**Kick-off memo: robot vacuum with mopping**

Our retail customers want a robot for flats with hard floors and low carpets. It must vacuum and wipe in one pass. We are a household-appliance moulder with hand assembly lines. A mould here can have four side slides at most, and the line works with screwdrivers and simple jigs.

**Use**
- Goes under furniture with 90 mm clear height, and its body passes between chair legs 400 mm apart.
- No more than 3.5 kg with empty containers.
- Sweeps right up to the skirting beside it.
- Runs at 0.2 m/s or faster, and crosses carpet edges and door strips 8 mm high.
- Runs two hours per charge on a hard floor at the lowest suction, drawing 22 W on average. Supply is 14.4 V, as on our other cordless cleaners. Full suction is 3,000 Pa.
- Carries 250 ml of water and 250 ml of dirt, up to 0.3 kg. The owner empties both without turning the robot over.
- Leaves no water on the floor while parked. Drips must not reach the electrics.
- Senses a touch of 5 N or less from ahead or either side, and tells the sides apart.
- Stops at a stair edge when driving forward.

**Must fit**
- Our existing dock: two sprung contacts 62 mm apart, 50 mm in front of its bumper stop, working 5 to 15 mm above the floor; a 38 kHz infrared beacon.
- Our 19 V, 1 A adapter with a 5.5 x 2.1 mm plug.
- IEC 60335-2-2.

**Business**
- 60,000 a year.
- Factory cost below 60 euros, which leaves little for sensors or for parts used only once.

---

**1. What the brief means in loads**

Full, the robot weighs 3.0 + 0.25 + 0.3 = 3.55 kg, or 35 N. I allow a tenth of that, 3.5 N, as drag on carpet. The 90 mm furniture limit governs every vertical stack.

**2. Finding the way without a turret**

A rotating rangefinder would need a tower on the lid. The finished top is at 79.3 mm, which leaves 10.7 mm under the furniture, and the cost aim leaves no money for one. So a gyroscope, wheel encoders and five infrared boards behind the bumper's window do the work. Maps will be coarser.

Nothing looks down behind, and the robot could back off a stair. So its program lets it back only along the way that it has just come, as the encoders count it. The count stops at 50 mm, because a wheel that slips, as on a sill, counts too far. A start or a dropped wheel sets that count to nought. Only off the dock does it back without a count, by 0.4 m, which takes it clear of the dock's mat. Its tail is then 0.33 + 0.4 = 0.73 m from the dock's stop, and the instructions keep the dock 1.5 m away from stairs.

**3. A round body that turns on its axle**

The body is 330 mm across. Both wheels stand on its centre line, 230 mm apart, so it turns in its own circle. One caster carries the nose. A second caster behind would take load off the wheels and space from the mop, so there is none. The price is that a hard start can rock the robot back on to its mop; its balance with full containers, and a start gentle enough for it, have to be worked out.

**4. One container, lifted from above**

A separate tank behind the dust box would have to share that space with the fan, and the owner would handle two containers and we would tool another lid and latch. Here the tank is the dust box's lid.

- Tank: 186 x 93 x 17.4 mm inside is 300 ml; the lid's recesses take about 40. The filler's collar hangs 3 mm below the lid and traps about 33 more as air.
- Dust box: 144 x 73 x 38 mm is 400 ml. Filter, finger nooks and the flap's swing leave about 285.

The container stands in a closed well. A tray's rim laps the top shell's collar by 2.3 mm, so drips fall into the well and leave by two floor drains.

**5. Wheel drives**

At 4,200 rpm, 0.2 m/s on a 66 mm wheel allows at most 72:1. Two stages of 56:1 would need about 90 teeth on a 12-tooth pinion. At module 0.8 that gear is 72 mm across, larger than the wheel. Three stages, 12/44, 12/48 and 12/46, give 56.2:1 and 0.26 m/s.

- Needed: 3.5 N x 33 mm / 2 = 0.06 N m per wheel. Available: 0.1 rated, 0.35 peak. A square 8 mm edge takes up to 17.5 N x 21.5 mm = 0.38, more than the peak.
- Motor: 0.1 N m at 75 rpm is 0.8 W, from a 3 W motor.
- Last mesh at peak: 0.35 N m / 18.4 mm = 19 N. On 5 mm of face at module 0.8, with a form factor of 0.3, that is 16 MPa. Moist nylon, the weaker, yields at about 40; the rated torque gives under 5, against about 20 in fatigue.
- The output gear runs in a 688 ball bearing and a plain journal.

Each gear case is also the wheel's arm and pivots about its motor's axis, so the motor's lead hardly moves. The wheel can drop 55.2 x sin 24° = 22 mm. A spring pulls with an estimated 15 N on a 33 mm lever, which gives 15 x 33 / 55.2 = 9 N at the wheel. I estimate that the wheel carries 11 N or more, so the arm stays on its upper stop on flat floor.

**6. Sweeping**

Two three-armed side brushes reach x = 175 mm, 10 mm beyond the body. Their 1 W gearmotors give 0.03 N m, or 0.4 N at the tips.

A floating brush deck would follow carpet better, but it needs a hinge and a moving air seal. The cost aim decides for a fixed deck. The roller's radius is 20.5 mm and its axis is 19 mm up, so the floor bends its blades by 1.5 mm. It turns at 8,000 / 7.33 = 1,090 rpm; 0.03 N m there is 3.4 W from a 6 W motor. Its drive uses the wheels' pinion and first gear, so one tool each serves three drives.

**7. Air and water**

Air passes the roller, a flap, the dust box, three filters and a bought 3,000 Pa blower, and leaves by 14 rear slots. Foam seals the joints from the brush housing's throat to the blower.

Gravity feed would drip on the dock. A peristaltic pump shuts its hose when it stands. Two hours on 250 ml is 2.1 ml a minute; the pump gives 40, so it runs in short bursts. A groove that forks twice gives four outlets equal ways. The mop floats on four hooks and follows the floor by its own weight.

When the robot parks, the wet cloth would lie on the floor, and the well would drain there. So a loose silicone mat comes in the box, 330 x 150 mm and 1 mm thick, with a rounded rim 2.5 mm high. The instructions place it 190 mm from the dock's stop. There it lies under the mop and the drains with 15 mm to spare, but behind the tyres, so the charging plates keep their height. The mop can rise 3 mm and slides over the rim. Inside the rim, 320 x 140 x 1.5 mm is 67 ml; the cloth, 194 cm² and 3 mm thick, holds less than 58. Brushes and fan stand still while the robot crosses the mat, or they could lift it. The instructions have the owner wipe the mat dry while the robot is out, or water gathers in it and the tyres carry some to the dock.

**8. Feeling a touch from either side**

One switch in the middle can't tell the sides apart. Two sprung paddles push on the bumper's front quarters, and each moves a flag out of an infrared gate after 1.8 mm. V slots on two pegs let the bumper slide sideways, so a side knock turns one paddle. Ribs stop it after 4 mm.

**9. Energy and leads**

Four 2,600 mAh cells hold 37 Wh, only 1.7 hours at 22 W. Cells of 3,200 mAh hold 46 Wh, 2.1 hours. With every motor at its peak the robot draws 5.8 A, behind a 6.3 A fuse.

Rear leads run in channels outside the well tray. The charge socket's and the fan's plugs have spare poles, so they don't fit the pump's and the main switch's sockets beside them.

**10. Making it at 60,000 a year**

- Chassis, shells, housings, bumper and mop plate: moulded PC-ABS with 0.6 to 3° of draft on most walls. The hooks on guard and mop plate have windows under their barbs, so they need no slides.
- Dust box, tank and its lid, bumper window, gold panels and button: moulded PC. The dust box uses all four permitted slides.
- Handle, filter frame and roller caps: moulded ABS. Flap: PP. Fill plug and mat: silicone.
- Gears: moulded, acetal against nylon. Paddles and caster fork: acetal.
- Tyres and side brush hubs: TPU, moulded over hub and bristles.
- Roller core, blades and scraper: extruded and cut to length.
- Gaskets, sponge, mesh and cloth: die-cut.
- Springs coiled, charging plates stamped, caster stem headed. Circuit boards are FR4.
- Bought: motors, fan, pump, pack, bearings, sensors, switches, latch, fine filter, plugs and screws.

**11. Assembly and service**

1. Build the wheel arms, brush unit, caster, lid, bumper and container aside.
2. Fit drip rail, charging plates, drop sensors, switch and sockets to the chassis.
3. Add caster, side drives, brush unit, pump, duct and fan.
4. Lay in the arms, screw on their housings and hook on the springs.
5. Add well tray, paddles and boards; plug in the leads.
6. Set in the container and plug in the button's lead, then screw on the top shell from below.
7. Fit bumper, battery, door, bottom cover, guard, brushes and mop.

Guard, side brushes, mop and caster come off by hand. The battery is behind two screws.

Screwdrivers and jigs don't do it all: drip rail, tank lid, handle keeper and hinge arms are ultrasonically welded. The buyer has to say who can weld them, or they need screws or snaps, and the drip rail and tank lid seals as well.

**12. Check against the brief**

- Vacuum and wipe in one pass: met by layout on hard floors, missed where there are carpets (see the end); cleaning to be tested.
- 90 mm height: met, 79.3. 400 mm gap: met, 330; only soft bristles reach further.
- 3.5 kg: met, 3.0.
- Skirting: met, 10 mm beyond the body.
- 0.2 m/s: met, 0.26.
- 8 mm strips: missed by the sum in section 5, for a square edge taken from rest with full containers. Gearing near 72:1 would give 0.45 N m; grip is to be tested. A 15 mm sill will stop it.
- Two hours at 14.4 V and 22 W: met by calculation with a new pack, 2.1 hours; an aged one will fall short. Whether it too must last two hours, which takes larger cells, is a question for the buyer. At full suction it is about one hour.
- 3,000 Pa: the blower's rating; to be tested at the brush.
- Water: missed if the tank is filled level, about 227 ml; the filler's collar must be shortened or vented, which gives about 260. Dirt: met, about 285 ml. Both are emptied from above. The last 15 ml of water stay below the outlet. Lifting 0.3 kg of dirt on the tank's two tabs is to be tested.
- No water when parked: met by calculation on the dock's mat, which takes 67 ml, more than the cloth can hold, if the owner wipes it dry between runs. Whether the mat stays in place as the tyres cross it is to be tested. It is a loose part and isn't drawn in the model. Charged from the adapter elsewhere, the robot needs the mat under it too; the instructions must say so.
- Dry electrics: to be tested.
- 5 N touch, sides told apart: to be tested; I estimate 3 N.
- Stair edge: to be tested. The front sensor is 31 mm ahead of the caster's contact, 0.12 s at full speed. Nothing looks down behind; there the program's rule for backing and the dock's distance from stairs protect it, and the rule is to be tested too, also with slipping wheels. If they slip close to a stair, or the owner puts the dock too near one, the robot could still back off it on to someone below. That stays open: a drop sensor in the tail would guard against it, and its cost must be put to the buyer.
- Dock: contacts met; the plates lie 62 mm apart, 43 to 59 mm behind the bumper's face and 9.6 mm up. Each infrared board has a 38 kHz receiver; finding the beacon is to be tested.
- Adapter: met, by a 5.5 x 2.1 mm socket in the rear wall; charging at 0.6 A x 16.8 V takes 10 of its 19 W.
- IEC 60335-2-2: to be tested.
- 60,000 a year: 240 a day over 250 days. The processes suit it; mould cycles and assembly time have to be worked out.
- 60 euros: not costed, which has to be done before release. No turret, a fixed deck, shared gears and the tank as lid serve it; the mat is one more part to pay for.

The mop stays down on carpet, where it can rise only 3 mm. So it wets low carpets. I need the buyer's answer before release, as a lift can change the chassis: may the owner take the mop off and stop the pump before carpet is vacuumed, or will the buyer pay for a lift? To clear a carpet 8 mm high, a lift needs 5 mm more room above the mop than the chassis leaves; that room, the lift's drive and its cost have to be worked out. The model doesn't have a lift.

design.py (build123d, millimetres) builds the pieces and their assembly, and ends with product, the parts list, where each made piece names the folder of its shop programs. Its other words: bodies: what moves as one, the first standing still; joins: how the copies of a body hold; joints: a tree, each at 0 in the pose drawn; stops: copies that meet at the end of a range; couples: gears, screws, belts and cables; followers: pushed along until they touch; rolls: how it runs on the floor; springs: their two ends; cables: drawn only; order: each copy with the way it comes from, and how far; show: about six seconds of the product at work; along: threaded on before the wire is fixed; bends: pressed aside as the other moves; yearly: how many are made in a year; spec: the ratings, loads, sizes and flows of such a product; drives: what moves each axis; tools: tool points with their payload. Part 1 of 4:

FILE: design.py
"""Round robot vacuum and mop, 330 x 79 mm. The front is -y, and the origin lies on the floor under the drive axle.
"Right" is +x, as seen from the front. Every moulding is drawn with its pull along its own z."""
from functools import cache
from math import acos, cos, degrees, hypot, pi, radians, sin, tan

from build123d import *


# Outside
RADIUS, HEIGHT = 165, 79
TOP_R, FIELD_R = 146, 138.5  # black border of the top, gold field
STRIPE_REAR, STRIPE_FRONT = -88, -107
BUTTON_D, BUTTON_TOP = 32, 79.3
SEAM, SILL, STRIP_TOP, STRIP_BOTTOM = 63.5, 39.4, 29, 17  # heights of the lines round the front
WINDOW_ANGLE = 75  # each side of the front
BUMPER_END, REAR_START = 2, 7
HUB_X, HUB_Y, BRISTLE_R = 95, -98, 80  # side brushes
ARM_ANGLES = (30, 90)  # first arm of the right and of the left side brush

# Mouldings and screws
WALL, DRAFT, RIB_DRAFT = 2, 1, 0.6
PILOT, CLEAR, BOSS = 2.3, 3.2, 6  # for 2.9 mm thread-forming screws
PILOT_S, CLEAR_S, BOSS_S = 1.85, 2.4, 4.6  # for 2.2 mm thread-forming screws
BELLY = 10
FLOOR = BELLY + WALL
FLANGE, FLANGE_TOP, FLANGE_R, FRONT_WALL = 19.5, 21.5, 153.5, 51  # the shelf round the front of the chassis
REAR_R, CHASSIS_PARTING = 162, 28
DECK, DECK_TOP, FRAME, PANEL = 71.8, 74, 75.2, 77.5  # undersides of deck, frames and gold panels
POST_TOP, POST_SEAT = 60, 57.5
CATCH = 22  # height at which the hooks of guard and mop plate catch
SUNK = 10.6  # seat of the screw heads under the floor
SEAL, SEAL_GAP = 2, 1.3  # thin foam seals, squeezed by 35%

# Gear trains as (module, teeth, profile shift)
PINION, FIRST_WHEEL = (0.5, 12, 0.3), (0.5, 44, -0.3)
FIRST_PINION, SECOND_WHEEL = (0.6, 12, 0.3), (0.6, 48, -0.3)
SECOND_PINION, AXLE_WHEEL = (0.8, 12, 0.3), (0.8, 46, -0.3)
IDLER, ROLLER_WHEEL = (0.6, 34, -0.3), (0.6, 24, 0.3)
BACKLASH, PIN_L, PIN_FOOT = 0.14, 14, 0.4  # the gear pins stand between shoulders in case and cover
CASE_SPLIT, CASE_ROOF, CASE_WIDTH, NOSE_R, TAIL_R = 10.7, 12.5, 14.5, 15.2, 21.7
MOTOR_D, MOTOR_L, MOTOR_PITCH = 24.4, 30.8, 17  # 370-size can motor, with two M3 holes


def centres(a, b):
    return a[0] * (a[1] + b[1]) / 2


def both(*points):
    """All points on the right, then their mirror images on the left."""
    return [(side * x, y) for side in (1, -1) for x, y in points]


def ahead(r, angle):
    """A point at radius r, so many degrees to the right of straight ahead."""
    return r * sin(radians(angle)), -r * cos(radians(angle))


FIRST_AT = centres(PINION, FIRST_WHEEL)
SECOND_AT = FIRST_AT + centres(FIRST_PINION, SECOND_WHEEL)
ARM = SECOND_AT + centres(SECOND_PINION, AXLE_WHEEL)
IDLER_AT = FIRST_AT + centres(FIRST_PINION, IDLER)
ROLLER_AT = IDLER_AT + centres(IDLER, ROLLER_WHEEL)

# Wheel modules
WHEEL_R, WHEEL_W, TRACK, CASE_X, DROP = 33, 17, 230, 125, 24
WHEEL_MID = TRACK / 2 - CASE_X
BAY = (104.5, 140.5, -35.5, 71)
BAY_OPEN, HOUSING_ROOF = 62, 58.5
HOUSING_SCREWS = [(112, -42.2), (147.2, 20), (112, 77.7)]
LEVER, LEVER_W, FINGER, SPRING_X, WHEEL_SPRING_L, PEG_D = 33, 7, 29, 132.5, 89.8, 4.4  # the spring's length is inside its hooks, over both pegs
WHEEL_SPRING_D, WHEEL_WIRE = 7, 0.8  # it presses the wheel down with less than the wheel carries, so the arm stays on its stop
ANCHOR_Y = ARM + PEG_D - WHEEL_SPRING_L
DROP_SWITCH, SWITCH_PITCH = (113.5, 36.3), 6.5  # at full drop the finger presses its lever to 5.6 from the holes
CASE_SCREWS = [(10.5, 0), (-ARM - 18, 15), (-ARM - 18, -15)]

# Main brush
ROLLER_Y, ROLLER_Z, ROLLER_R, ROLLER_HALF, CORE_R, CORE_HALF = -30, 19, 20.5, 75, 11, 72  # the floor bends its tips by 1.5
TUNNEL_R, TUNNEL_HALF, DRIVE_SLOPE, ROLLER_TURN, SQUARE = ROLLER_R + 1, 76.5, 25, -30, 6
HUB_BEARING, END_BEARING, BEARING_W = 0.5, CASE_ROOF, 4  # where the roller gear's 6701 and 684 bearings begin
BRUSH_CASE_X = TUNNEL_HALF + WALL
BRUSH_MOTOR = (ROLLER_Y - ROLLER_AT * cos(radians(DRIVE_SLOPE)), ROLLER_Z + ROLLER_AT * sin(radians(DRIVE_SLOPE)))
BRUSH_DRIVE = Plane((BRUSH_CASE_X, *BRUSH_MOTOR), x_dir=(0, -cos(radians(DRIVE_SLOPE)), sin(radians(DRIVE_SLOPE))), z_dir=(1, 0, 0))
BRUSH_LUGS = [(-19, 43.5), (-36, 46)]  # y, z
BRUSH_CASE_SCREWS = [(10.5, 0), (-ROLLER_AT + 3, -12.5)]
TUNNEL_SCREWS, TUNNEL_EAR = [(-83.5, -47), (-83.5, -13), (83.5, -9)], 20
GUARD_HOOKS = [(52, -58, -90), (-52, -58, -90), (82, 1, 90), (-82, 1, 90)]  # x, y, way of the barb
GRIP, GRIP_TOP = (60.5, 76, -76, -56.5), 19  # a dish in the floor lets a fingertip behind each front ear of the guard

# Container and air path
BIN_HALF, BIN_TOP, BIN_WALL, BIN_FRONT, BIN_REAR = 74, 53, 1.8, 0, 72
BIN_RIM = BIN_TOP - SEAL_GAP
FRONT_LEAN, REAR_LEAN, GASKET, GASKET_GAP = 10, 3, 3, 2.1
INLET, OUTLET = (33, 28, 44), (36, 18, 36)  # half width, lower and upper edge
TANK, TANK_TOP, BASIN_FLOOR = (-95, 95, -22, 74.5), 74, 68.5
BIN_MIDDLE, TAB_X, TAB_HALF, TAB_TIP, TAB_Z, BARB_HALF = 34, 74.25, 10, 26, 38, 6  # the tank's tab on each side, and its catch
NOOK_X, NOOK_HALF, NOOK_TOP = 60, 9, 36  # room for a fingertip behind that tab
FLAP_AT, FLAP_L, FLAP_OPEN, FLAP_SADDLE, FLAP_MOUTH = (-2.95, 49), 24.5, 85, 39.4, 2.7
HANDLE_AT, HANDLE_L, HANDLE_OPEN, PLUG_AT, PLUG_SEAT = (28, 70.4), 37, 125, (-77, 26), 73
SCOOP, SCOOP_FLOOR = (-14, 14, -6, 20), 60.5  # lets a fingertip under the handle
FILTER, FILTER_GUIDE = (108, 38.5, 14), 46
WELL, WELL_WALL = (-74.3, 74.3, -5.8, 74.6), 2.6
LEDGE, FRONT_LEDGE, TRAY_TOP, TRAY_WALL = 47.7, 50.3, 65.8, 1.8  # undersides of the tray under the tank, and its rim
TRAY_SCREWS, DRAINS = both((83, 16), (70, 83)), both((66, 47))
FAN_Y, DUCT_HALF, DUCT_TOP, DUCT_END, FAN_SEAT = 115, 44, 42, 139.5, 47
FAN_SCREWS = [(33, 90), (-33, 90), (38, 131)]
DUCT_SCREWS, DUCT_EAR = [(44, 104), (-44, 104), (-32, 126)], 24
GRILLE_X, GRILLE_PITCH, GRILLE_COUNT, GRILLE_Z = 50, 6.5, 7, (42, 58)

# Water and mop
WATER_X, SPIGOT_Y, SPIGOT_TIP = 83, 28, 55.7
SENSOR_AT, SENSOR_SEAT = TRAY_SCREWS[2], LEDGE - 2  # the bin sensor's flange lies between the tray and one of its posts
MAGNET_AT = (SENSOR_AT[0], SENSOR_AT[1] + 16.5)  # over the reed's rear blade, clear of the dead spot at its middle
PUMP_Y, PUMP_Z, PUMP_EAR, PUMP_SEAT, BARB_PITCH, HOSE_BEND = 97, 29, 15, 22, 8, 7
DRIP_Y, DRIP_ROW, DRIP_PITCH, DRIP_SEAT, DRIP_D, GROOVE = 69, 3.5, 64, 10.5, 1.6, 1
DRIPS, FEED_Y = [((k - 1.5) * DRIP_PITCH, DRIP_Y) for k in range(4)], DRIP_Y + 2 * DRIP_ROW
MOP_R, MOP_FRONT, MOP_NOSE, CLOTH = 150, 52, 7, 3
MOP_TOP, MOP_RIBS, MOP_SINK = CLOTH + WALL, CLOTH + 2 * WALL, 1
MOP_RISE = BELLY - MOP_RIBS
MOP_HOOKS = [(59, 85, 0), (-59, 85, 180), (59, 118, 0), (-59, 118, 180)]
TAPE, MOP_TAPES = (64, 10, 1), both((32.5, 59), (97.5, 59), (62, 101.5)) + [(0, 132)]  # four of them line the cloth's leading edge

# Front
CASTER_Y, CASTER_R, TRAIL, CASTER_RIM, CASTER_ROOF, CASTER_BOSS = -120, 8, 5, 8.2, 27, 38
CASTER_BEAD = 45.5  # height at which four fingers snap into the stem's groove
SKID_X, SKID_ANGLES = 8.5, (25, -25)
SIDE_MOTOR, SIDE_SEAT = (68, -106), 30
SIDE_SCREWS = [(48, -112), (109.5, -93.5), (78, -124)]
BUMPER_TRAVEL, BUMPER_BOSS_R, BUMPER_BOSS_ANGLES, BUMPER_INSIDE, GUIDE_PEG = 4, 155.5, (9, 44, 78), 161.8, (152.3, -14)
STOP_RIBS = [(0, 156.55), (52, 155.8), (-52, 155.8)]  # angle and radius of the ribs that take a knock into the front wall
BRACE_X, BRACE_T = 9.4, 1.4  # a brace on each side of the front drop sensor takes that knock on into the caster well
GUIDE_D, BUMPER_SWAY = 4, 2.7
BUMPER_SCREWS = both(*[ahead(BUMPER_BOSS_R, a) for a in BUMPER_BOSS_ANGLES])
PADDLE, PADDLE_Z, PADDLE_KNEE, NOSE_ANGLE, GATE_Y = (38, -140), 33, ahead(157.6, 25.5), 35, -110
PADDLE_SPRING, PADDLE_SPRING_L, PADDLE_SPRING_Z = (35, -122), 12, 38
PADDLE_SPRING_D, PADDLE_WIRE = 5, 0.5
SPRING_SEAT = (PADDLE_SPRING[0] - PADDLE_SPRING_L, PADDLE_SPRING[1])
CLIFF_R, CLIFF_ANGLES = 146.5, (0, 66, -66)
EYE_R, EYE_Z, EYE_ANGLES, EYE_HOLES = 146, 54, (0, 33, -33, 66, -66), (14.5, -3)
EYE_BOARD, EYE_SOCKET = (36, 14, 1.2), (0, 3.6)
PLATE_AT, PLATE, PLATE_T, TAB_W, TAB_L = (31, -114), (16, 18), 0.4, 5, 3.5
PLATE_RELIEF, PLATE_CORNER = 1.4, 1.5
BATTERY = (-30.2, 37.3, 38.4, 38.3)  # ends, width and height of the 2 x 2 pack
POCKET, POCKET_TOP, DOOR_SCREW = (-42, 38.2, -98.2, -58.8), 48.5, (48.3, -78.5)
PACK_SOCKET = (-36.5, DOOR_SCREW[1], 38)  # in a low step of the pocket's roof
COVER_PEG = (0, 14)
COVER_SCREWS = both((55, -97), (121, -51), (93, 26))
SHELL_SCREWS = both((52, -124), (112, -62), (103, 110))
PANEL_Y, PANEL_Z, ROCKER_X, JACK_X = 160.5, 36.5, -10, 10  # recess for the main switch and the charge socket

# Lid
HINGE_X, HINGE_Y, HINGE_Z, HINGE_W, HINGE_T, HINGE_PIN, LID_OPEN = 86, -97, 72.5, 20, 4.4, 4, 100
LATCH_Y, LATCH_SEAT, STRIKER_TIP = 135, 73.4, 68.5
FRAME_SCREWS, FRAME_SEAT = both((HINGE_X - 19.5, -92.3), (HINGE_X + 19.5, -92.3), (22, -136)), 68.5

# Boards
BOARD, BOARD_CORNER, BOARD_Z, BOARD_T = (-60, 60, -124, -34), 24, 55, 1.6
BOARD_SCREWS, BOARD_PROP = both((28, -64), (28, -93)), (48, -38)
KEY_BOARD, KEY_BOARD_Z, KEY_BOARD_T, KEY_SCREW_X, KEY_SOCKET_Y = (-28, 28, -10, 27), 64.5, 1.2, 24, 22
PITCH, SOCKET_H = {"PH": 2, "XH": 2.5}, 8  # JST series; height of a socket with its plug
# The jack's and the fan's plugs have empty poles, so that they are too wide for the pump's and the main switch's sockets beside them
SOCKETS = {  # series, poles, x, y, turn
    "right wheel": ("PH", 6, 55, -43, 90), "left wheel": ("PH", 6, -55, -43, -90),
    "main brush": ("XH", 2, 55, -60, 90), "battery": ("XH", 5, -55, -59, -90),
    "right outer eye": ("PH", 5, 55, -74, 90), "left outer eye": ("PH", 5, -55, -74, -90),
    "right cliff": ("PH", 4, 55, -86.5, 90), "left cliff": ("PH", 4, -55, -86.5, -90),
    "right brush": ("PH", 2, 55, -96, 90), "left brush": ("PH", 2, -55, -96, -90),
    "right eye": ("PH", 5, 28, -120, 0), "left eye": ("PH", 5, -28, -120, 0),
    "front eye": ("PH", 5, 0, -120, 0), "front cliff": ("PH", 4, 14, -120, 0), "plates": ("PH", 2, -14, -120, 0),
    "pump": ("PH", 2, 42, -39, 180), "jack": ("PH", 3, 32, -39, 180), "keys": ("PH", 4, 0, -39, 180),
    "bin": ("PH", 2, -42, -39, 180), "switch": ("XH", 4, -31.5, -39, 180), "fan": ("XH", 6, -15, -39, 180),
}


# Sketches


def rect(x0, x1, y0, y1, r=0):
    with BuildSketch() as s:
        with Locations(((x0 + x1) / 2, (y0 + y1) / 2)):
            RectangleRounded(abs(x1 - x0), abs(y1 - y0), r) if r else Rectangle(abs(x1 - x0), abs(y1 - y0))
    return s.sketch


def grown(box, by):
    return box[0] - by, box[1] + by, box[2] - by, box[3] + by


def discs(d, *points):
    with BuildSketch() as s:
        with Locations(*(points or [(0, 0)])):
            Circle(d / 2)
    return s.sketch


def outline(*points):
    """A polygon; a third number rounds that corner."""
    if sum(a[0] * b[1] - b[0] * a[1] for a, b in zip(points, points[1:] + points[:1])) < 0:
        points = points[::-1]
    with BuildSketch() as s:
        Polygon(*[p[:2] for p in points], align=None)
        for x, y, r in (p for p in points if len(p) == 3):
            fillet(s.vertices().sort_by_distance((x, y, 0))[0], r)
    return s.sketch


def hull(a, ra, b, rb):
    """Two circles and the tangents between them."""
    a, b = Vector(*a), Vector(*b)
    way = (b - a).normalized()
    left, right = (way.rotate(Axis.Z, s * degrees(acos((ra - rb) / (b - a).length))) for s in (1, -1))
    with BuildSketch() as s:
        with BuildLine():
            ThreePointArc(a + left * ra, a - way * ra, a + right * ra)
            Line(a + right * ra, b + right * rb)
            ThreePointArc(b + right * rb, b + way * rb, b + left * rb)
            Line(b + left * rb, a + left * ra)
        make_face()
    return s.sketch


def pair(sketch):
    return sketch + sketch.mirror(Plane.YZ)


def in_front(y):
    return rect(-200, 200, -200, y)


def teeth(gear, phase=0):
    """An involute spur gear of 20 degrees with a tooth on +x, or a gap if phase is 0.5."""
    m, z, shift = gear
    pitch, angle = m * z / 2, radians(20)
    base, tip, root = pitch * cos(angle), pitch + m * (1 + shift), pitch - m * (1.25 - shift)
    involute = lambda a: tan(a) - a
    half = lambda r: (m * (pi / 2 + 2 * shift * tan(angle)) - BACKLASH / 2) / (2 * pitch) + involute(angle) - involute(acos(min(base / r, 1)))
    flank = [root, (root + tip) / 2, tip] if root > base else [root, pitch, tip]
    edges = []
    for k in range(z):
        at = lambda r, side, n=k: Vector(r * cos(a := 2 * pi * (n + phase) / z + side * half(r)), r * sin(a))
        edges += [Edge.make_three_point_arc(*[at(r, -1) for r in flank]), Edge.make_line(at(tip, -1), at(tip, 1)),
                  Edge.make_three_point_arc(*[at(r, 1) for r in flank[::-1]]), Edge.make_line(at(root, 1), at(root, -1, k + 1))]
    return Sketch([Face(Wire(edges))])


# Features


def drafted(sketch, z0, z1, angle=DRAFT, on=Plane.XY):
    """Extrudes a sketch from z0, where its sizes hold, to z1. It tapers by the angle on the way, or flares if that is negative."""
    solids = []
    for face in sketch.faces():
        solid = Solid.extrude(Pos(0, 0, z0) * face, (0, 0, z1 - z0))
        if angle:
            sides = [f for f in solid.faces() if abs(f.normal_at().Z) < 1e-6]
            solid = solid.draft(sides, Plane((0, 0, z0), z_dir=(0, 0, z1 - z0)), angle)
        solids.append(on.location * solid)
    return solids


def pad(*sizes, **more):
    add(drafted(*sizes, **more))


def cut(solids):
    add(solids, mode=Mode.SUBTRACT)


def pocket(*sizes, **more):
    cut(drafted(*sizes, **more))


def trim(*sizes, **more):
    add(drafted(*sizes, **more), mode=Mode.INTERSECT)


def turned(*profile, at=((0, 0),), on=Plane.XY):
    """Revolves a profile of (radius, z) about z, with a copy at each point."""
    solid = Solid.revolve(Plane.XZ * outline(*profile).face(), 360, Axis.Z)
    return [on.location * Pos(x, y) * solid for x, y in at]


def rod(d, z0, z1, *points, on=Plane.XY):
    return drafted(discs(d, *points), z0, z1, 0, on)


def posts(points, top, base, d=BOSS):
    return drafted(discs(d, *points), top, base, -RIB_DRAFT)


def pilots(points, mouth, end, d=PILOT, on=Plane.XY):
    """Cored holes with a lead-in."""
    way, r = (1 if end > mouth else -1), d / 2
    return turned((0, mouth), (r + 0.35, mouth), (r, mouth + 0.35 * way), (r - abs(end - mouth) * 0.0095, end), (0, end), at=points, on=on)


SIDE = Plane.YZ  # sketch in y and z, extrude along x
REAR = Plane((0, 0, 0), x_dir=(-1, 0, 0), z_dir=(0, 1, 0))  # sketch in -x and z, extrude along y
THROAT_FACE = Plane((0, BIN_FRONT, FLOOR), x_dir=(-1, 0, 0), z_dir=(0, cos(radians(FRONT_LEAN)), sin(radians(FRONT_LEAN))))  # the dust box's front, z inward
DUCT_FACE = Plane((0, BIN_REAR, FLOOR), x_dir=(1, 0, 0), z_dir=(0, -cos(radians(REAR_LEAN)), sin(radians(REAR_LEAN))))  # its back, z inward


def bin_front(z, inward=0):
    return BIN_FRONT + inward / cos(radians(FRONT_LEAN)) - (z - FLOOR) * tan(radians(FRONT_LEAN))


def bin_rear(z, inward=0):
    return BIN_REAR - inward / cos(radians(REAR_LEAN)) + (z - FLOOR) * tan(radians(REAR_LEAN))


def across(*profile, half=200):
    """A profile of (y, z) extruded across the robot."""
    return drafted(outline(*profile), -half, half, 0, SIDE)


def spots(places):
    return [Pos(x, y) * Rot(0, 0, turn) for x, y, turn in places]


def on_arc(r, angles):
    """Places round the front, each with its -y outward."""
    return [Rot(0, 0, a) * Pos(0, -r) for a in angles]


def cups(screws, reaches, seat):
    """Hollow feet that sit over the chassis's posts, and their insides. Each reaches for the wall that it belongs to."""
    outside, inside = [], []
    for (x, y), (dx, dy) in zip(screws, reaches):
        outside += drafted(hull((x, y), 5.2, (x + dx, y + dy), 4.5), FLOOR, seat + WALL)
        inside += drafted(hull((x, y), 3.4, (x + dx / 3, y + dy / 3), 3.2), FLOOR - 1, seat)
    return outside, inside + rod(CLEAR, seat - 1, seat + WALL + 1, *screws)


def each(places, solids):
    return [place * solid for place in places for solid in solids]


def hooks(places, root, catch=CATCH, closer=0):
    """Hooks that rise from a plate's top at root. They hold by a 45 degree ramp, 0.7 deep, and let go at a pull of 4 to 16 N each.
    Each barb stands over a window, so the mould needs no slide."""
    with BuildPart() as hook:
        pad(outline((-1.85, root - 1), (-0.22, root - 1), (0, catch - 0.24), (0.95, catch + 0.71), (0.93, catch + 1.2), (-0.5, catch + 3.7), (-1.5, catch + 3.7)), -5, 5, 0, Plane.XZ)
        trim(rect(-5, 5, -4, 4), root - 1, catch + 5, RIB_DRAFT)
    at = [spot * Pos(closer, 0) for spot in spots(places)]
    cut(each(at, drafted(rect(-0.22, 1.8, -4.6, 4.6), root, root - 3, 0)))
    add(each(at, hook.solids()))


# Chassis


def drip_area(inset):
    return rect(*grown((DRIPS[0][0], DRIPS[-1][0], DRIP_Y, FEED_Y), 2.6 - inset), 2.5 - inset)


def tab_room(more):
    return rect(*grown((-TAB_X - 2.6, TAB_X + 2.6, BIN_MIDDLE - TAB_HALF - 1, BIN_MIDDLE + TAB_HALF + 1), more))


@cache
def chassis_blank():
    """The chassis without the openings in its rear wall."""
    x0, x1, y0, y1 = BAY
    rear_half = across((REAR_START + 0.15, 5), (REAR_START, FLANGE), (REAR_START + 0.55, 70), (200, 70), (200, 5))[0]
    rear_room = across((REAR_START + 2.7, 5), (REAR_START + 2, 70), (200, 70), (200, 5))[0]
    with BuildPart() as underside:  # what lies under the middle of the floor
        add(turned((139.2, 0), (170, 0), (170, 20.5), (140.7, 20.5), (139.2, 11)))
        cut(rear_half)
        add(turned((139.2, 0), (170, 0), (170, 30), (160.8, 28), (156.3, 19.3), (139.2, 10.8))[0] & rear_half)
    above = lambda solids: [s for solid in solids for s in (solid - underside.part).solids()]
    housing_posts, side_posts = both(*HOUSING_SCREWS), both(*SIDE_SCREWS)
    pump_posts = [(WATER_X + s * PUMP_EAR, PUMP_Y) for s in (1, -1)]
    tray_posts = [at for at in TRAY_SCREWS if at != SENSOR_AT]
    eye_screws, eye_pegs = ([tuple((place * Pos(s * EYE_HOLES[0], EYE_HOLES[1])).position)[:2] for place in on_arc(EYE_R, EYE_ANGLES)] for s in (1, -1))
    (seat_x, seat_y), (pack_x, pack_y, pack_z) = SPRING_SEAT, PACK_SOCKET
    seats, step = both((seat_x - 1, seat_y)), lambda t: drafted(rect(-60, BATTERY[0] - t, -110, -50), POCKET_TOP + 3, pack_z + t, RIB_DRAFT)
    catches, floor_screws = spots(GUARD_HOOKS + MOP_HOOKS), both(DOOR_SCREW) + COVER_SCREWS
    with BuildPart() as p:
        # Dish: a shelf under the bumper in front, a full wall behind
        add(turned((0, BELLY), (140, BELLY), (141.5, FLANGE), (FLANGE_R, FLANGE), (FLANGE_R, FLANGE_TOP), (152.6, FLANGE_TOP), (152.3, FRONT_WALL), (0, FRONT_WALL)))
        skid = drafted(rect(-1.2, 1.2, -147, -139), FLANGE + 0.5, BELLY, RIB_DRAFT)[0] & across((-139, BELLY), (-140, BELLY), (-148, 17.7), (-148, 21), (-139, 21))[0]
        add([Rot(0, 0, a) * skid for a in SKID_ANGLES])
        # Two skids lift the nose on to a threshold, and lead its edge under the cover and the caster's rim
        ramp = across((-130, BELLY - WALL), (-138, BELLY - WALL), (-150, 17.3), (-150, 21), (-130, 21))[0]
        add([s & ramp for s in drafted(pair(rect(SKID_X - 1.2, SKID_X + 1.2, -149.3, -136.2)), FLANGE + 0.5, 7, RIB_DRAFT)])
        add(turned((0, BELLY), (140, BELLY), (157, 18.5), (REAR_R, CHASSIS_PARTING), (161.6, SEAM), (0, SEAM))[0] & rear_half)
        cut(turned((0, FLOOR), (138.3, FLOOR), (139.8, FLANGE_TOP), (150, FLANGE_TOP), (150.5, 70), (0, 70)))
        cut(turned((0, FLOOR), (139.5, FLOOR), (155.6, 20.1), (159.6, 28.3), (160, 65), (0, 65))[0] & rear_room)
        # Wheel bays, and the posts that stand on the slope
        bays = drafted(pair(rect(*grown(BAY, WALL), 3)), WHEEL_R, 11, -RIB_DRAFT)
        rooms = drafted(pair(rect(*BAY, 1)), WHEEL_R, 9, RIB_DRAFT)
        add(above([bay.cut(*rooms) for bay in bays]))
        add(above(posts(housing_posts, WHEEL_R, 11) + posts(SHELL_SCREWS, POST_TOP, 11, 9.4) + posts(side_posts, SIDE_SEAT, 11) + posts(DUCT_SCREWS, DUCT_EAR, 11)
                  + posts(both((HUB_X, HUB_Y)), FLANGE_TOP, 11, 12.6) + posts(FAN_SCREWS[2:], FAN_SEAT, 11) + posts(both(PADDLE), PADDLE_Z, 11, 7.5)))
        (ax, ay), (bx, by), (cx, cy) = HOUSING_SCREWS
        ties = rect(ax - 0.6, ax + 0.6, ay, y0 - 1) + rect(x1 + 1, bx, by - 0.6, by + 0.6) + rect(cx - 0.6, cx + 0.6, y1 + 1, cy)
        add(above(drafted(pair(ties), WHEEL_R - 1, 11, -RIB_DRAFT)))
        add(drafted(pair(outline((128, y0 - 1.7), (x1 + 1.8, y0 - 1.7, 3), (x1 + 1.8, BAY_OPEN - 0.2), (x1 - 1, BAY_OPEN - 0.2), (x1 - 1, y0 + 1), (128, y0 + 1))), FLANGE + 1.5, BELLY, RIB_DRAFT)
            + drafted(discs(12, *both((HUB_X, HUB_Y))), FLANGE + 1.2, BELLY)
            + drafted(pair(rect(148, 154.6, -17, REAR_START + 1)), FLANGE, FLANGE_TOP, 0)
            + drafted(discs(GUIDE_D, *both(GUIDE_PEG)), FLANGE + 0.5, STRIP_BOTTOM, 0))
        ribs = [Rot(0, 0, s * a) * rect(-0.75, 0.75, start, 160.4) for s in (1, -1) for a, start in ((9, 146), (20, 126), (31, 144), (51, 112))]
        add(above([s for rib in ribs for s in drafted(rib, 18, 11, -RIB_DRAFT)] + [s for rib in ribs for s in drafted(rib & discs(330) - discs(310), 17, 40, RIB_DRAFT)]))
        add(above(drafted(pair(rect(BRACE_X - BRACE_T / 2, BRACE_X + BRACE_T / 2, -151, CASTER_Y - 15)), CASTER_ROOF + WALL, 11, -RIB_DRAFT)))  # braces behind the front wall
        add(above(drafted(rect(-21, 21, PANEL_Y - 2.2, PANEL_Y - 0.3), PANEL_Z + 7, 20, -RIB_DRAFT)))
        # Bin well, battery pocket, caster well, posts and catches
        well = rect(*grown(WELL, WELL_WALL)) + tab_room(WELL_WALL) - rect(*WELL) - tab_room(0) - in_front(WELL[2]) - rect(-DUCT_HALF - 0.3, DUCT_HALF + 0.3, 0, 99)
        add(drafted(well, 11, LEDGE, RIB_DRAFT) + drafted(pair(rect(*grown(GRIP, WALL), 6)), 11, GRIP_TOP + WALL)
            + [drafted(rect(*grown(POCKET, WALL), 4), 11, POCKET_TOP + WALL, RIB_DRAFT)[0] - step(WALL)]
            + turned((0, 11), (19.3, 11), (19, CASTER_ROOF + WALL), (4.1, CASTER_ROOF + WALL), (4, CASTER_BOSS), (0, CASTER_BOSS), at=[(0, CASTER_Y)])
            + drafted(rect(-7.5, 7.5, CASTER_Y + 16, POCKET[2] - 1), 11, CASTER_ROOF + WALL, RIB_DRAFT) + posts(TUNNEL_SCREWS, TUNNEL_EAR, 11) + posts(pump_posts, PUMP_SEAT, 11)
            + posts(tray_posts, LEDGE, 11) + posts([SENSOR_AT], SENSOR_SEAT, 11) + posts(floor_screws, 21.8, 11) + posts(floor_screws, SUNK + 2 * WALL, 11, 12.6)
            + posts(seats, PADDLE_SPRING_Z - 2.5, 11, 8.6) + drafted(discs(6.6, COVER_PEG), 11, BELLY - WALL, 3)
            + posts(eye_screws + eye_pegs, EYE_Z, FLANGE + 1, BOSS_S)
            + each(catches, drafted(rect(0.15, 2.1, -5.5, 5.5), 11, CATCH, RIB_DRAFT))
            + turned((0, 11), (1.3, 11), (1.15, 17.5), (0, 17.5), at=[(WATER_X, FEED_Y)]))
        add(posts(BOARD_SCREWS, BOARD_Z, POCKET_TOP + 1, BOSS_S) + posts(both((11, -108)), BOARD_Z, CASTER_ROOF + 1, 3.4)
            + posts(both(PADDLE), PADDLE_Z + 4.2, PADDLE_Z - 1, 5.2) + rod(2.2, EYE_Z - 1, EYE_Z + 1.6, *eye_pegs)
            + drafted(discs(8.2, *seats) - pair(rect(seat_x, seat_x + 9, seat_y - 2.7, seat_y + 2.7) + rect(seat_x + 1.5, seat_x + 9, seat_y - 5, seat_y + 5)), PADDLE_SPRING_Z - 3, PADDLE_SPRING_Z + 3, RIB_DRAFT)
            + [drafted(discs(6.8, (0, CASTER_Y)), CASTER_BOSS - 1, CASTER_BEAD + 1, RIB_DRAFT)[0] - drafted(Pos(0, CASTER_Y) * (rect(-5, 5, -0.6, 0.6) + rect(-0.6, 0.6, -5, 5)), CASTER_BOSS, CASTER_BEAD + 2, -RIB_DRAFT)])
        # Openings in the floor and the shelf
        notch = [Rot(0, 0, a) * s for a in BUMPER_BOSS_ANGLES for s in drafted(rect(-5.6, 7.5, -160, -148.3), FLANGE - 0.5, FRONT_WALL + 1, -RIB_DRAFT)]
        notch += [s - posts([PADDLE], FRONT_WALL + 2, 11, 8.4)[0] for s in drafted(outline(ahead(148, 11), ahead(160, 11), ahead(160, 26.1), ahead(146, 26.1)), PADDLE_Z - 2, FRONT_WALL + 1, -RIB_DRAFT)]
        cut(drafted(pair(outline((x0, y0, 1), (x1, y0, 1), (x1, BAY_OPEN), (x0, BAY_OPEN))), WHEEL_R, 9, RIB_DRAFT)
            + drafted(rect(-TUNNEL_HALF, TUNNEL_HALF, ROLLER_Y - TUNNEL_R, ROLLER_Y + TUNNEL_R) + rect(-88, 0, ROLLER_Y - 9, ROLLER_Y + 9) + rect(0, 94.5, ROLLER_Y - 23, ROLLER_Y + 12) - rect(0, TUNNEL_HALF, -60, ROLLER_Y - TUNNEL_R), 9, FLOOR + 1, 0)
            + [drafted(rect(*POCKET, 1.2), 9, POCKET_TOP, RIB_DRAFT)[0] - step(0)] + drafted(pair(rect(*GRIP, 4)), 9, GRIP_TOP)
            + turned((0, 9), (17.3, 9), (17, CASTER_ROOF), (2.5, CASTER_ROOF), (2.12, CASTER_ROOF + 0.4), (2.12, CASTER_BEAD - 0.6), (1.7, CASTER_BEAD - 0.15), (1.7, CASTER_BEAD + 0.15),
                     (2.12, CASTER_BEAD + 0.6), (2.12, CASTER_BEAD + 2), (0, CASTER_BEAD + 2), at=[(0, CASTER_Y)])
            + drafted(discs(8, *both((HUB_X, HUB_Y))), 9, FLANGE_TOP + 1, -RIB_DRAFT)
            + notch + [s.mirror(Plane.YZ) for s in notch]
            + each(on_arc(CLIFF_R, CLIFF_ANGLES), drafted(rect(-6.1, 6.1, -2.6, 2.6), FLANGE - 1, FLANGE_TOP + 1, 0))
            + each(catches, drafted(rect(-3, 0.13, -4.5, 4.5), 9, FLOOR + 1, 0))
            + each([Pos(x, y + s * (PLATE[1] - PLATE_T) / 2) for x, y in both(PLATE_AT) for s in (1, -1)], drafted(rect(-TAB_W / 2 - 0.2, TAB_W / 2 + 0.2, -0.6, 0.6), 9, FLOOR + 1, 0))
            + rod(1.2, 9, 18, (WATER_X, FEED_Y)) + rod(3, 9, FLOOR + 1, *DRAINS) + drafted(discs(5, COVER_PEG), FLOOR + 1, FLOOR - 1, 20))
        # Window for the battery's socket, and seats for the drip rail and for the cover's cups
        cut(drafted(rect(pack_x - 3, pack_x + 3, pack_y - 7.4, pack_y + 7.4), pack_z - 0.2, pack_z + WALL + 0.2, 0)
            + drafted(drip_area(-0.15), 9, DRIP_SEAT, 0) + drafted(discs(9.5, *floor_screws), 9, SUNK + WALL, 2))
        cut([s for side in (1, -1) for s in rod(28, side * 100, side * 106, (ARM, WHEEL_R), on=SIDE) + rod(7.3, side * 139, side * 144, (ARM, WHEEL_R), on=SIDE)])
        # Screw holes, and the coring of tall posts from below
        cut(turned((0, 9), (3.55, 9), (3.05, POST_SEAT), (CLEAR / 2, POST_SEAT), (CLEAR / 2, POST_TOP + 1), (0, POST_TOP + 1), at=SHELL_SCREWS)
            + pilots(housing_posts, WHEEL_R, 17.5) + pilots(side_posts, SIDE_SEAT, 21.4) + pilots(DUCT_SCREWS, DUCT_EAR, 15) + pilots(TUNNEL_SCREWS, TUNNEL_EAR, 11.5)
            + pilots(pump_posts, PUMP_SEAT, FLOOR) + pilots(floor_screws, SUNK + WALL, 20.8) + pilots(FAN_SCREWS[2:], FAN_SEAT, 37) + pilots(tray_posts, LEDGE, 38.5) + pilots([SENSOR_AT], SENSOR_SEAT, 38.5)
            + pilots(both(PADDLE), PADDLE_Z + 4.2, 26) + pilots(BOARD_SCREWS, BOARD_Z, POCKET_TOP + 1, PILOT_S) + pilots(eye_screws, EYE_Z, 44, PILOT_S)
            + drafted(discs(3.2, *FAN_SCREWS[2:], *TRAY_SCREWS), 9, 34.5, RIB_DRAFT) + drafted(discs(3.6, *both(PADDLE)), 9, 24.5, RIB_DRAFT)
            + drafted(discs(5.2, *seats), 9, PADDLE_SPRING_Z - 4.5, RIB_DRAFT) + drafted(discs(2.4, *eye_screws, *eye_pegs), FLANGE - 0.5, 42, RIB_DRAFT)
            + drafted(discs(2.6, *both(SIDE_SCREWS[0])), 9, 19.9, RIB_DRAFT))
    return p.part


def rear_openings():
    """Exhaust slots, and the recess with its holes for the main switch and the charge socket."""
    xs = [side * (GRILLE_X + k * GRILLE_PITCH) for side in (1, -1) for k in range(GRILLE_COUNT)]
    slots = [s for x in xs for s in drafted(rect(x - 1.6, x + 1.6, *GRILLE_Z, 1.5), (157 ** 2 - (abs(x) + 2) ** 2) ** 0.5, 166, -RIB_DRAFT, REAR)]
    holes = rect(-ROCKER_X - 6.8, -ROCKER_X + 6.8, PANEL_Z - 4.4, PANEL_Z + 4.4) + discs(8.2, (-JACK_X, PANEL_Z))
    return slots + drafted(holes, PANEL_Y - 3, PANEL_Y + 1, 0, REAR) + drafted(rect(-19, 19, PANEL_Z - 6, PANEL_Z + 6, 2), PANEL_Y, 166, -3, REAR)


def make_chassis():
    with BuildPart() as p:
        add(chassis_blank())
        cut(rear_openings())
    return p.part


def sunk_screws(points):
    """Cups that rise into the floor, so that no screw head stands out under it."""
    add(turned((0, BELLY - 0.5), (4.5, BELLY - 0.5), (4.4, SUNK + WALL), (0, SUNK + WALL), at=points))
    cut(turned((0, 7), (3.1, 7), (3, SUNK), (CLEAR / 2, SUNK), (CLEAR / 2, SUNK + 3), (0, SUNK + 3), at=points))


def make_battery_door():
    with BuildPart() as p:
        pad(rect(*grown(POCKET, 2), 4) + pair(hull((DOOR_SCREW[0] - 8, DOOR_SCREW[1]), 8, DOOR_SCREW, 5.6)), BELLY, BELLY - WALL, 3)
        pad(rect(BATTERY[0], POCKET[1] - 5, POCKET[2] + 0.25, POCKET[3] - 0.25) - rect(-50, 50, POCKET[2] + 1.5, POCKET[3] - 1.5), BELLY, BELLY + 2, 0)
        sunk_screws(both(DOOR_SCREW))
    return p.part


def make_bottom_cover():
    """Hides the cored holes in the front of the floor, and frames the guard, the door and the caster."""
    x, y = PLATE_AT
    openings = (pair(rect(101.5, 150, -39, 50) + rect(x - 9.5, x + 9.5, y - 10.5, y + 10.5, 2) + rect(43.5, 70, -63.5, -50, 3) + rect(*GRIP[:3], -50, 4) + hull((HUB_X, HUB_Y), 13, (HUB_X + 12, HUB_Y - 12), 16) + hull((DOOR_SCREW[0] - 8, DOOR_SCREW[1]), 8.3, DOOR_SCREW, 5.9))
                + rect(-91, 95, -54.5, -16, 2) + rect(-90, 90, -20, 6.5, 3) + rect(-44, 44, -60, -50) + rect(*grown(POCKET, 2.3), 4.3) + hull((0, CASTER_Y), 17.6, (0, CASTER_Y - 20), 15) + discs(7.6, *SHELL_SCREWS) + discs(6.9, COVER_PEG))
    with BuildPart() as p:
        pad((discs(279) & in_front(MOP_FRONT - MOP_NOSE - 2)) - openings + rect(-20, 20, -101.9, -100.6), BELLY, BELLY - WALL, 0)
        cut(turned((137, 7), (141, 7), (141, 11)))
        sunk_screws(COVER_SCREWS)
    return p.part


def charging_plate(folded):
    """A nickel-plated plate whose tabs pass through the floor and are folded over it."""
    w, half, t = PLATE[0], PLATE[1] / 2, PLATE_T
    with BuildPart() as p:
        if folded:
            top = WALL + 2 * t
            section = rect(-half, half, 0, top, 2 * t) - rect(t - half, half - t, t, top - t, t) - rect(TAB_L - half, half - TAB_L, 1, 5)
        else:
            top = WALL + TAB_L - t + 1.5 * t * pi / 2 - 0.8 * t
            section = rect(-half, half, 0, 9, 2 * t) - rect(t - half, half - t, t, 10, t) - rect(-half - 1, half + 1, top, 11)
        pad(section, -TAB_W / 2, TAB_W / 2, 0, SIDE)
        pad(rect(-w / 2, w / 2, PLATE_RELIEF - half, half - PLATE_RELIEF, PLATE_CORNER), 0, t, 0)
    return p.part


def make_charging_plate():
    return charging_plate(True)


# Top


def make_top_shell():
    rear_half = across((REAR_START, 55), (REAR_START + 0.25, 78, 3.5), (200, 78), (200, 55))[0]
    rear_room = across((REAR_START + WALL, 55), (REAR_START + WALL + 0.4, 78), (200, 78), (200, 55))[0]
    hinge = lambda half, y0, y1: pair(rect(HINGE_X - half, HINGE_X + half, HINGE_Y + y0, HINGE_Y + y1))
    key_screws = both((KEY_SCREW_X, STRIPE_REAR))
    ribs = pair(rect(35, 120, 99.2, 100.8) + [rect(x - 0.8, x + 0.8, TANK[3] + 1.5, 150) for x in (35, 58, 81)])
    with BuildPart() as p:
        # A low ledge under the bumper's cap in front, a rounded shoulder behind
        add(turned((0, SEAM), (153.2, SEAM), (153, 75.6), (0, 75.6)))
        add(turned((0, SEAM), (161.6, SEAM), (161.57, SEAM + 1.7), (157.6, 75.2, 5), (148.4, PANEL), (0, PANEL))[0] & rear_half)
        add(turned((158, 61), (159.6, 61), (159.8, SEAM), (158, SEAM))[0] & drafted(rect(-200, 200, 12, 200), 60, 65, 0)[0])
        cut(turned((0, DECK_TOP), (TOP_R + 0.8, DECK_TOP), (TOP_R + 0.9, 80), (0, 80)))
        cut(turned((0, 60), (151, 60), (150.8, 73.4), (148.9, 73.4), (148.8, DECK), (0, DECK)))
        cut(turned((149.2, 60), (158.5, 60), (158.45, 64.5), (155.6, 73.2, 3), (149.4, 74.6))[0] & rear_room)
        # Collar round the container, ribs, hinge saddles and bosses
        add(drafted(rect(*grown(TANK, 2.2), 14.2), DECK + 1, SEAM) + drafted(hinge(HINGE_W / 2 + 6.3, -7.6, 4.4), DECK + 1, 68.6)
            + posts([s for s in SHELL_SCREWS if hypot(*s) < TOP_R], POST_TOP, DECK + 1) + posts([s for s in SHELL_SCREWS if hypot(*s) > TOP_R], POST_TOP, 75.2)
            + drafted(ribs & discs(297), DECK + 1, TRAY_TOP + 0.4, RIB_DRAFT) + posts(key_screws, KEY_BOARD_Z + KEY_BOARD_T, DECK + 1, BOSS_S) + posts(FRAME_SCREWS, FRAME_SEAT - WALL, DECK + 1, 10))
        cut(drafted(rect(*grown(TANK, 0.9), 12.9), DECK_TOP + 1, 60) + drafted(hinge(HINGE_W / 2 + 0.3, -5.6, 33), 68, DECK_TOP + 1, -DRAFT)
            + rod(BUTTON_D + 0.7, 70, 75, (0, STRIPE_REAR)) + drafted(rect(-6.1, 6.1, LATCH_Y - 3.6, LATCH_Y + 3.6), DECK - 1, DECK_TOP + 1, 0)
            + drafted(rect(-7.5, 7.5, LATCH_Y - 4.8, LATCH_Y + 4.8, 1), LATCH_SEAT, DECK_TOP + 1, 0))
        cut([s for x in (HINGE_X, -HINGE_X) for s in drafted(hull((HINGE_Y, HINGE_Z + 0.1), 2.15, (HINGE_Y, 77), 2.25), x - HINGE_W / 2 - 4.3, x + HINGE_W / 2 + 4.3, 0, SIDE)])
        cut(pilots(SHELL_SCREWS, POST_TOP, DECK) + pilots(key_screws, KEY_BOARD_Z + KEY_BOARD_T, DECK + 0.5, PILOT_S)
            + turned((0, 66), (CLEAR / 2, 66), (CLEAR / 2, FRAME_SEAT), (3.25, FRAME_SEAT), (3.35, 75), (0, 75), at=FRAME_SCREWS))
    return p.part


def lid_area(r, front, notch):
    return discs(2 * r) - in_front(front) - discs(BUTTON_D + notch, (0, STRIPE_REAR))


def hinge_tenons(play):
    return pair(rect(HINGE_X - 2 - play, HINGE_X + 2 + play, HINGE_Y + 18 - play, HINGE_Y + 28 + play))


def make_lid_frame():
    with BuildPart() as p:
        pad(lid_area(TOP_R, STRIPE_REAR + 3, 5), PANEL, FRAME, 2)
        add(turned((FIELD_R + 0.2, PANEL), (TOP_R, PANEL), (TOP_R - 0.05, HEIGHT, 0.5), (FIELD_R + 0.25, HEIGHT))[0] - drafted(in_front(STRIPE_REAR + 0.6), 70, 80, 0)[0])
        # A relief that lets the lid be pressed 1.5 to free its latch, the striker under two windows, and mortises for the hinge arms
        cut(across((20, FRAME), (20, FRAME - 1), (164, FRAME - 1), (164, FRAME + 0.8)))
        pocket(rect(-2.9, 2.9, LATCH_Y - 2.3, LATCH_Y + 2.3) - rect(-3, 3, LATCH_Y - 0.75, LATCH_Y + 0.75), FRAME, PANEL + 0.5, 0)
        arrow = [(0.75, PANEL - 0.5), (0.85, STRIKER_TIP + 2.3), (1.5, STRIKER_TIP + 2.1), (1.48, STRIKER_TIP + 1.5), (0.5, STRIKER_TIP)]
        add(across(*[(LATCH_Y + y, z) for y, z in arrow], *[(LATCH_Y - y, z) for y, z in arrow[::-1]])[0] & drafted(rect(-2.5, 2.5, LATCH_Y - 3, LATCH_Y + 3), PANEL, STRIKER_TIP - 1, RIB_DRAFT)[0])
        pocket(hinge_tenons(0.1), FRAME - 1, FRAME + 1.3, 0)
    return p.part


def make_lid_panel():
    with BuildPart() as p:
        pad(lid_area(FIELD_R, STRIPE_REAR + 0.6, 1.2), PANEL, HEIGHT, 2)
    return p.part


def make_front_frame():
    """The black stripe, with a thin rim round the gold front panel. Its pads keep the hinge pins in their saddles, and stop the open lid."""
    area = discs(2 * TOP_R) & in_front(STRIPE_REAR - 0.3)
    with BuildPart() as p:
        pad(area, DECK_TOP, HEIGHT)
        chamfer(p.edges().group_by(Axis.Z)[-1].filter_by(Axis.X), 0.7)
        pocket(discs(2 * TOP_R - 2.4) & in_front(STRIPE_FRONT), HEIGHT, PANEL, 0)
        keep = discs(BUTTON_D + 4, (0, STRIPE_REAR)) + discs(8, *FRAME_SCREWS) + pair(rect(HINGE_X - 19, HINGE_X + 19, HINGE_Y - 2.5, -80))
        pocket((discs(2 * TOP_R - 3.4) & in_front(STRIPE_REAR - 2)) - keep, DECK_TOP, FRAME, 0)
        pocket((discs(2 * TOP_R - 8) & rect(-200, 200, STRIPE_FRONT + 2, STRIPE_REAR - 2)) - keep, FRAME, PANEL - 0.5, 0)
        pocket(pair(rect(HINGE_X - 15.2, HINGE_X + 15.2, HINGE_Y - 3, STRIPE_REAR)), DECK_TOP - 1, HINGE_Z + HINGE_T / 2 + 0.02, 0)
        pocket(discs(BUTTON_D + 0.7, (0, STRIPE_REAR)), DECK_TOP - 1, HEIGHT + 1, RIB_DRAFT)
        add(posts(FRAME_SCREWS, FRAME_SEAT, DECK_TOP + 0.5))  # screwed from below
        cut(pilots(FRAME_SCREWS, FRAME_SEAT, PANEL - 1))
    return p.part


def make_front_panel():
    with BuildPart() as p:
        pad(discs(2 * TOP_R - 2.8) & in_front(STRIPE_FRONT - 0.2), PANEL, HEIGHT, 2)
    return p.part


def make_hinge_arm():
    """A gooseneck that swings round the stripe's edge; x points to the rear and y up."""
    top, half, inner, lean = FRAME - HINGE_Z, HINGE_W / 2, 12.2, Rot(0, 0, 90 - LID_OPEN)
    neck = (discs(2 * (inner + HINGE_T)) - discs(2 * inner)) & (lean * rect(-HINGE_T / 2, 30, -30, 30)) & rect(-30, 30, -30, top)
    side = neck + lean * rect(-HINGE_T / 2, HINGE_T / 2, -inner - 2, 0) + discs(HINGE_T) + rect(13, 30, top - 4.2, top)
    with BuildPart() as p:
        for way in (1, -1):
            pad(side, 0, way * half, RIB_DRAFT)
            add(turned((0, 0), (HINGE_PIN / 2, 0), (HINGE_PIN / 2, way * (half + 2.8)), (1.5, way * (half + 4)), (0, way * (half + 4))))
        pad(rect(18, 28, top - 1, top + 1.2), -2, 2, 0)
    return p.part


def make_button():
    """It stands on the switch's stem. Its flange keeps it in, with 0.5 to spare, so that it never holds the switch down."""
    r = BUTTON_D / 2
    with BuildPart() as p:
        add(turned((0, BUTTON_TOP), (r - 0.8, BUTTON_TOP), (r, BUTTON_TOP - 0.8), (r + 0.1, DECK - 0.5), (r + 1.5, DECK - 0.5), (r + 1.55, DECK - 2), (r - 1.5, DECK - 2), (r - 1.7, PANEL), (2.6, PANEL), (2.5, 73), (0, 73)))
        pocket(rect(-1.2, 1.2, -1.2, 1.2), 73, 76, 0)  # for the square stem of a 6 mm tactile switch
    return p.part


# Bumper


def front_half(*profile):
    """A profile of (radius, z) swept round the front to the bumper's ends."""
    return turned(*profile)[0] & across((BUMPER_END + 0.2, 5), (BUMPER_END + 0.2, STRIP_TOP), (BUMPER_END - 0.3, 80), (-200, 80), (-200, 5))[0]


def window_sector(angle):
    x, y = ahead(240, angle)
    return outline((0, 0), (x, y), (x, -240), (-x, -240), (-x, y))

@cache
def bumper_blank():
    base = STRIP_TOP + 0.2
    webs = [Rot(0, 0, s * a) * rect(-0.8, 0.8, -BUMPER_INSIDE - 1, -BUMPER_BOSS_R) for a in BUMPER_BOSS_ANGLES for s in (1, -1)]
    stop = lambda a, r, half: Rot(0, 0, a) * rect(-half, half, -BUMPER_INSIDE - 1, -150) - discs(2 * r)
    with BuildPart() as p:
        add(front_half((BUMPER_INSIDE, base), (RADIUS, base), (RADIUS - 0.4, SEAM), (BUMPER_INSIDE + 0.4, SEAM)))
        sill = turned((150, SILL), (RADIUS - 1, SILL), (RADIUS + 1, SILL - WALL), (RADIUS + 1, 70), (150, 70))[0]
        cut(sill & drafted(window_sector(WINDOW_ANGLE), SILL - 3, 70, -RIB_DRAFT)[0])
        # Bosses for the strip, the stop ribs, and a ledge that spreads the middle rib's load over both braces
        add(turned((0, STRIP_BOTTOM + WALL), (2.4, STRIP_BOTTOM + WALL), (2.55, base), (2.45, 34), (0, 34), at=BUMPER_SCREWS) + [s for web in webs for s in drafted(web, base, 33.5)])
        add([s for a, r in STOP_RIBS for s in drafted(stop(a, r, 1.2), base, 36, RIB_DRAFT)])
        pad(stop(*STOP_RIBS[0], BRACE_X + WALL), base, base + WALL, RIB_DRAFT)
        cut(pilots(BUMPER_SCREWS, STRIP_BOTTOM + WALL, 32, PILOT_S))
    return p.part


def bumper_slots(side):
    """Three slots in each end of the bumper."""
    return [s for z in (45, 50, 55) for s in drafted(rect(-30, -8, z - 1.1, z + 1.1, 1), side * 156, side * 170, -DRAFT, SIDE)]


def make_bumper():
    with BuildPart() as p:
        add(bumper_blank())
        cut(bumper_slots(1) + bumper_slots(-1))
    return p.part


def make_bumper_window():
    with BuildPart() as p:
        add(turned((BUMPER_INSIDE - 0.2, SILL), (RADIUS - 1, SILL), (RADIUS - 1.25, SEAM), (BUMPER_INSIDE + 0.05, SEAM)))
        trim(window_sector(WINDOW_ANGLE - 0.05), SILL, SEAM, RIB_DRAFT)
    return p.part


def make_bumper_cap():
    with BuildPart() as p:
        add(front_half((160.2, 61), (161.6, 61), (161.7, SEAM), (163.4, SEAM), (163.38, SEAM + 1.4), (162.1, 77.4), (160.9, 78.6), (151, 78.6), (150.9, 76), (159.1, 76), (159.8, 75.3)))
    return p.part


def make_bumper_strip():
    """The springs draw the points of its two V slots on to the pegs. The flanks lie square to the paddles' push,
    so a knock from one side slides the bumper along them, and turns that side's paddle alone."""
    (x, y), r = GUIDE_PEG, GUIDE_D / 2 + 0.05
    tip, half, end = y + r / cos(radians(NOSE_ANGLE)), BUMPER_SWAY + r, y - BUMPER_TRAVEL - r - 0.3
    shoulder = tip - half * tan(radians(NOSE_ANGLE))
    slot = outline((x, tip, r), (x - half, shoulder, r), (x - half, end, r), (x + half, end, r), (x + half, shoulder, r))
    notches = [rect(-13, 13, -153.6, -140)] + [Rot(0, 0, a) * rect(-11.5, 11.5, -152.8, -140) for a in CLIFF_ANGLES[1:]]
    with BuildPart() as p:
        add(turned((151.5, STRIP_BOTTOM), (160.4, STRIP_BOTTOM, 3), (RADIUS - 0.6, STRIP_TOP - 0.6), (RADIUS - 1.1, STRIP_TOP), (162.4, STRIP_TOP), (158.7, STRIP_BOTTOM + WALL), (151.5, STRIP_BOTTOM + WALL)))
        trim(in_front(BUMPER_END), STRIP_TOP, STRIP_BOTTOM - 1, RIB_DRAFT)
        # Guide slots, screw holes, and notches for the skids and the drop sensors
        pad(pair(rect(x - half - 2.1, 155, end - 2.5, y + 4.5, 1)), STRIP_BOTTOM, STRIP_BOTTOM + WALL, 0)
        pocket(pair(slot) + discs(CLEAR_S, *BUMPER_SCREWS) + notches, STRIP_BOTTOM - 1, STRIP_BOTTOM + WALL + 0.1, 0)
    return p.part


def make_paddle(side=1):
    """A bell crank: its nose bears on a front quarter of the bumper, and its flag leaves an infrared gate when the nose has moved 1.8.
    With the bumper off, its heel rests on the shell's post."""
    rel = lambda x, y: (x - PADDLE[0], y - PADDLE[1])
    (x, y), knee, nose, (post_x, post_y) = rel(*PADDLE_SPRING), rel(*PADDLE_KNEE), rel(*ahead(BUMPER_INSIDE + 0.04 - 2, NOSE_ANGLE)), rel(*SHELL_SCREWS[0])
    tail, spring = GATE_Y - PADDLE[1], PADDLE_SPRING_Z - PADDLE_Z
    arm = hull((0, 0), 4.5, knee, 2.7) + hull(knee, 2.6, nose, 2)
    with BuildPart() as p:
        pad(arm + hull((0, 0), 3.5, (0, tail), 2.5) + hull((1, post_y), 3, (post_x - 7.3, post_y), 2) + rect(x - 2.4, 0, y - 4.4, y + 4.4), 0, spring - 2.5, 0)
        pad(discs(8.6), 1, 4)
        pad(rect(x - 2.2, x + 1.8, y - 4.2, y + 4.2) - rect(x - 5, x, y - 2.7, y + 2.7), 2, spring + 3, RIB_DRAFT)
        pad(rect(-1.25, 1.25, tail - 1, tail + 1), 2, 18, RIB_DRAFT)
        pocket(discs(5.45), 0, 4, -RIB_DRAFT)
        if side < 0:
            mirror(about=Plane.YZ, mode=Mode.REPLACE)
    return p.part


def make_right_paddle():
    return make_paddle(1)


def make_left_paddle():
    return make_paddle(-1)


# Gears. Their z is that of the gear case, whose motor face is z = 0.


def flatted(d, keep):
    """A circle with one flat, keep across."""
    return discs(d) & rect(-d, keep - d / 2, -d, d)


def make_pinion():
    with BuildPart() as p:
        pad(teeth(PINION) - flatted(1.94, 1.54), 2.5, 6.6, 0)
    return p.part


def make_first_gear():
    with BuildPart() as p:
        pad(teeth(FIRST_WHEEL, 0.5), 3, 6, 0)
        pad(teeth(FIRST_PINION), 6, 12.2, 0)
        add(rod(5, 2.3, 3))
        cut(rod(2.2, 2, 13) + drafted(discs(17) - discs(9.5), 6, 5, 0))
    return p.part


def make_second_gear():
    with BuildPart() as p:
        pad(teeth(SECOND_WHEEL, 0.5), 8.3, 11.5, 0)
        pad(teeth(SECOND_PINION), 2.3, 8.3, 0)
        add(rod(5.5, 11.5, 12.2))
        cut(rod(2.2, 2, 13) + drafted(discs(23) - discs(9), 11.5, 10.3, 0))
    return p.part


def axle_flats(play=0):
    return discs(7.6 + play) & rect(-5, 5, -3 - play / 2, 3 + play / 2)


def make_axle_gear():
    """The output gear with its shaft: a seat for a 688 bearing, and two flats for the wheel."""
    with BuildPart() as p:
        pad(teeth(AXLE_WHEEL, 0.5), 2.7, 7.7, 0)
        pocket(discs(30) - discs(8.7), 7.7, 5, 2)
        add(turned((0, -4), (3.8, -4), (3.9, -2.1), (4.04, -1.8), (4.04, 1), (4.7, 1), (4.8, 2.7), (4.65, 2.7), (4.45, 12.2), (3.02, 12.2), (2.98, 14), (2.6, 14.4), (0, 14.4)))
        pad(axle_flats(), -4, -13.3, RIB_DRAFT)
        cut(pilots([(0, 0)], -13.3, -3.5) + drafted(discs(3.4), 14.4, -1.8, RIB_DRAFT))
    return p.part


def make_idler():
    with BuildPart() as p:
        pad(teeth(IDLER, 0.5), 7.2, 11.2, 0)
        add(turned((0, 2.3), (2, 2.3), (2.05, 7.2), (2.6, 7.2), (2.6, 12.2), (0, 12.2)))
        cut(rod(2.2, 2, 13) + drafted(discs(15.5) - discs(5.2), 11.2, 9.2, 0))
    return p.part


def square(size):
    return rect(-size / 2, size / 2, -size / 2, size / 2, 0.6)


def make_roller_gear():
    """Its hub runs in a sealed 6701 bearing and is the socket for the roller's square end. Its other end runs in a 684."""
    shoulder, end = HUB_BEARING + BEARING_W, END_BEARING + BEARING_W
    with BuildPart() as p:
        pad(teeth(ROLLER_WHEEL), 7, 11.4, 0)
        add(turned((0, -0.5), (5.1, -0.5), (5.9, HUB_BEARING), (6.04, shoulder - 2.9), (6.04, shoulder), (6.5, shoulder), (6.55, 7), (2.8, 7), (2.8, END_BEARING),
                   (2.03, END_BEARING), (2.03, end - 1.1), (1.95, end - 0.4), (1.7, end), (0, end)))
        pocket(square(SQUARE + 0.2), -0.5, 9.6, RIB_DRAFT)
        cut(pilots([(0, 0)], end, 12, 1.2))
    return p.part


# Gear cases. The motor's axis is the origin, and the train runs along -x.


def gear_box(shape, screws, pins):
    """The tray of a gear case, with the motor's holes, screw bosses and seats for the gear pins."""
    seats = [(-x, 0) for x in pins]
    pad(shape(0) + discs(6.6, *screws), 0, CASE_SPLIT, RIB_DRAFT)
    pocket(shape(1.7) - discs(6.2, *screws), CASE_SPLIT, WALL, 0.9)
    cut(rod(6.5, -1, 3) + rod(CLEAR, -1, 3, (0, MOTOR_PITCH / 2), (0, -MOTOR_PITCH / 2)) + rod(2.06, PIN_FOOT, 3, *seats) + rod(1.4, -1, 3, *seats) + pilots(screws, CASE_SPLIT, WALL, PILOT_S))
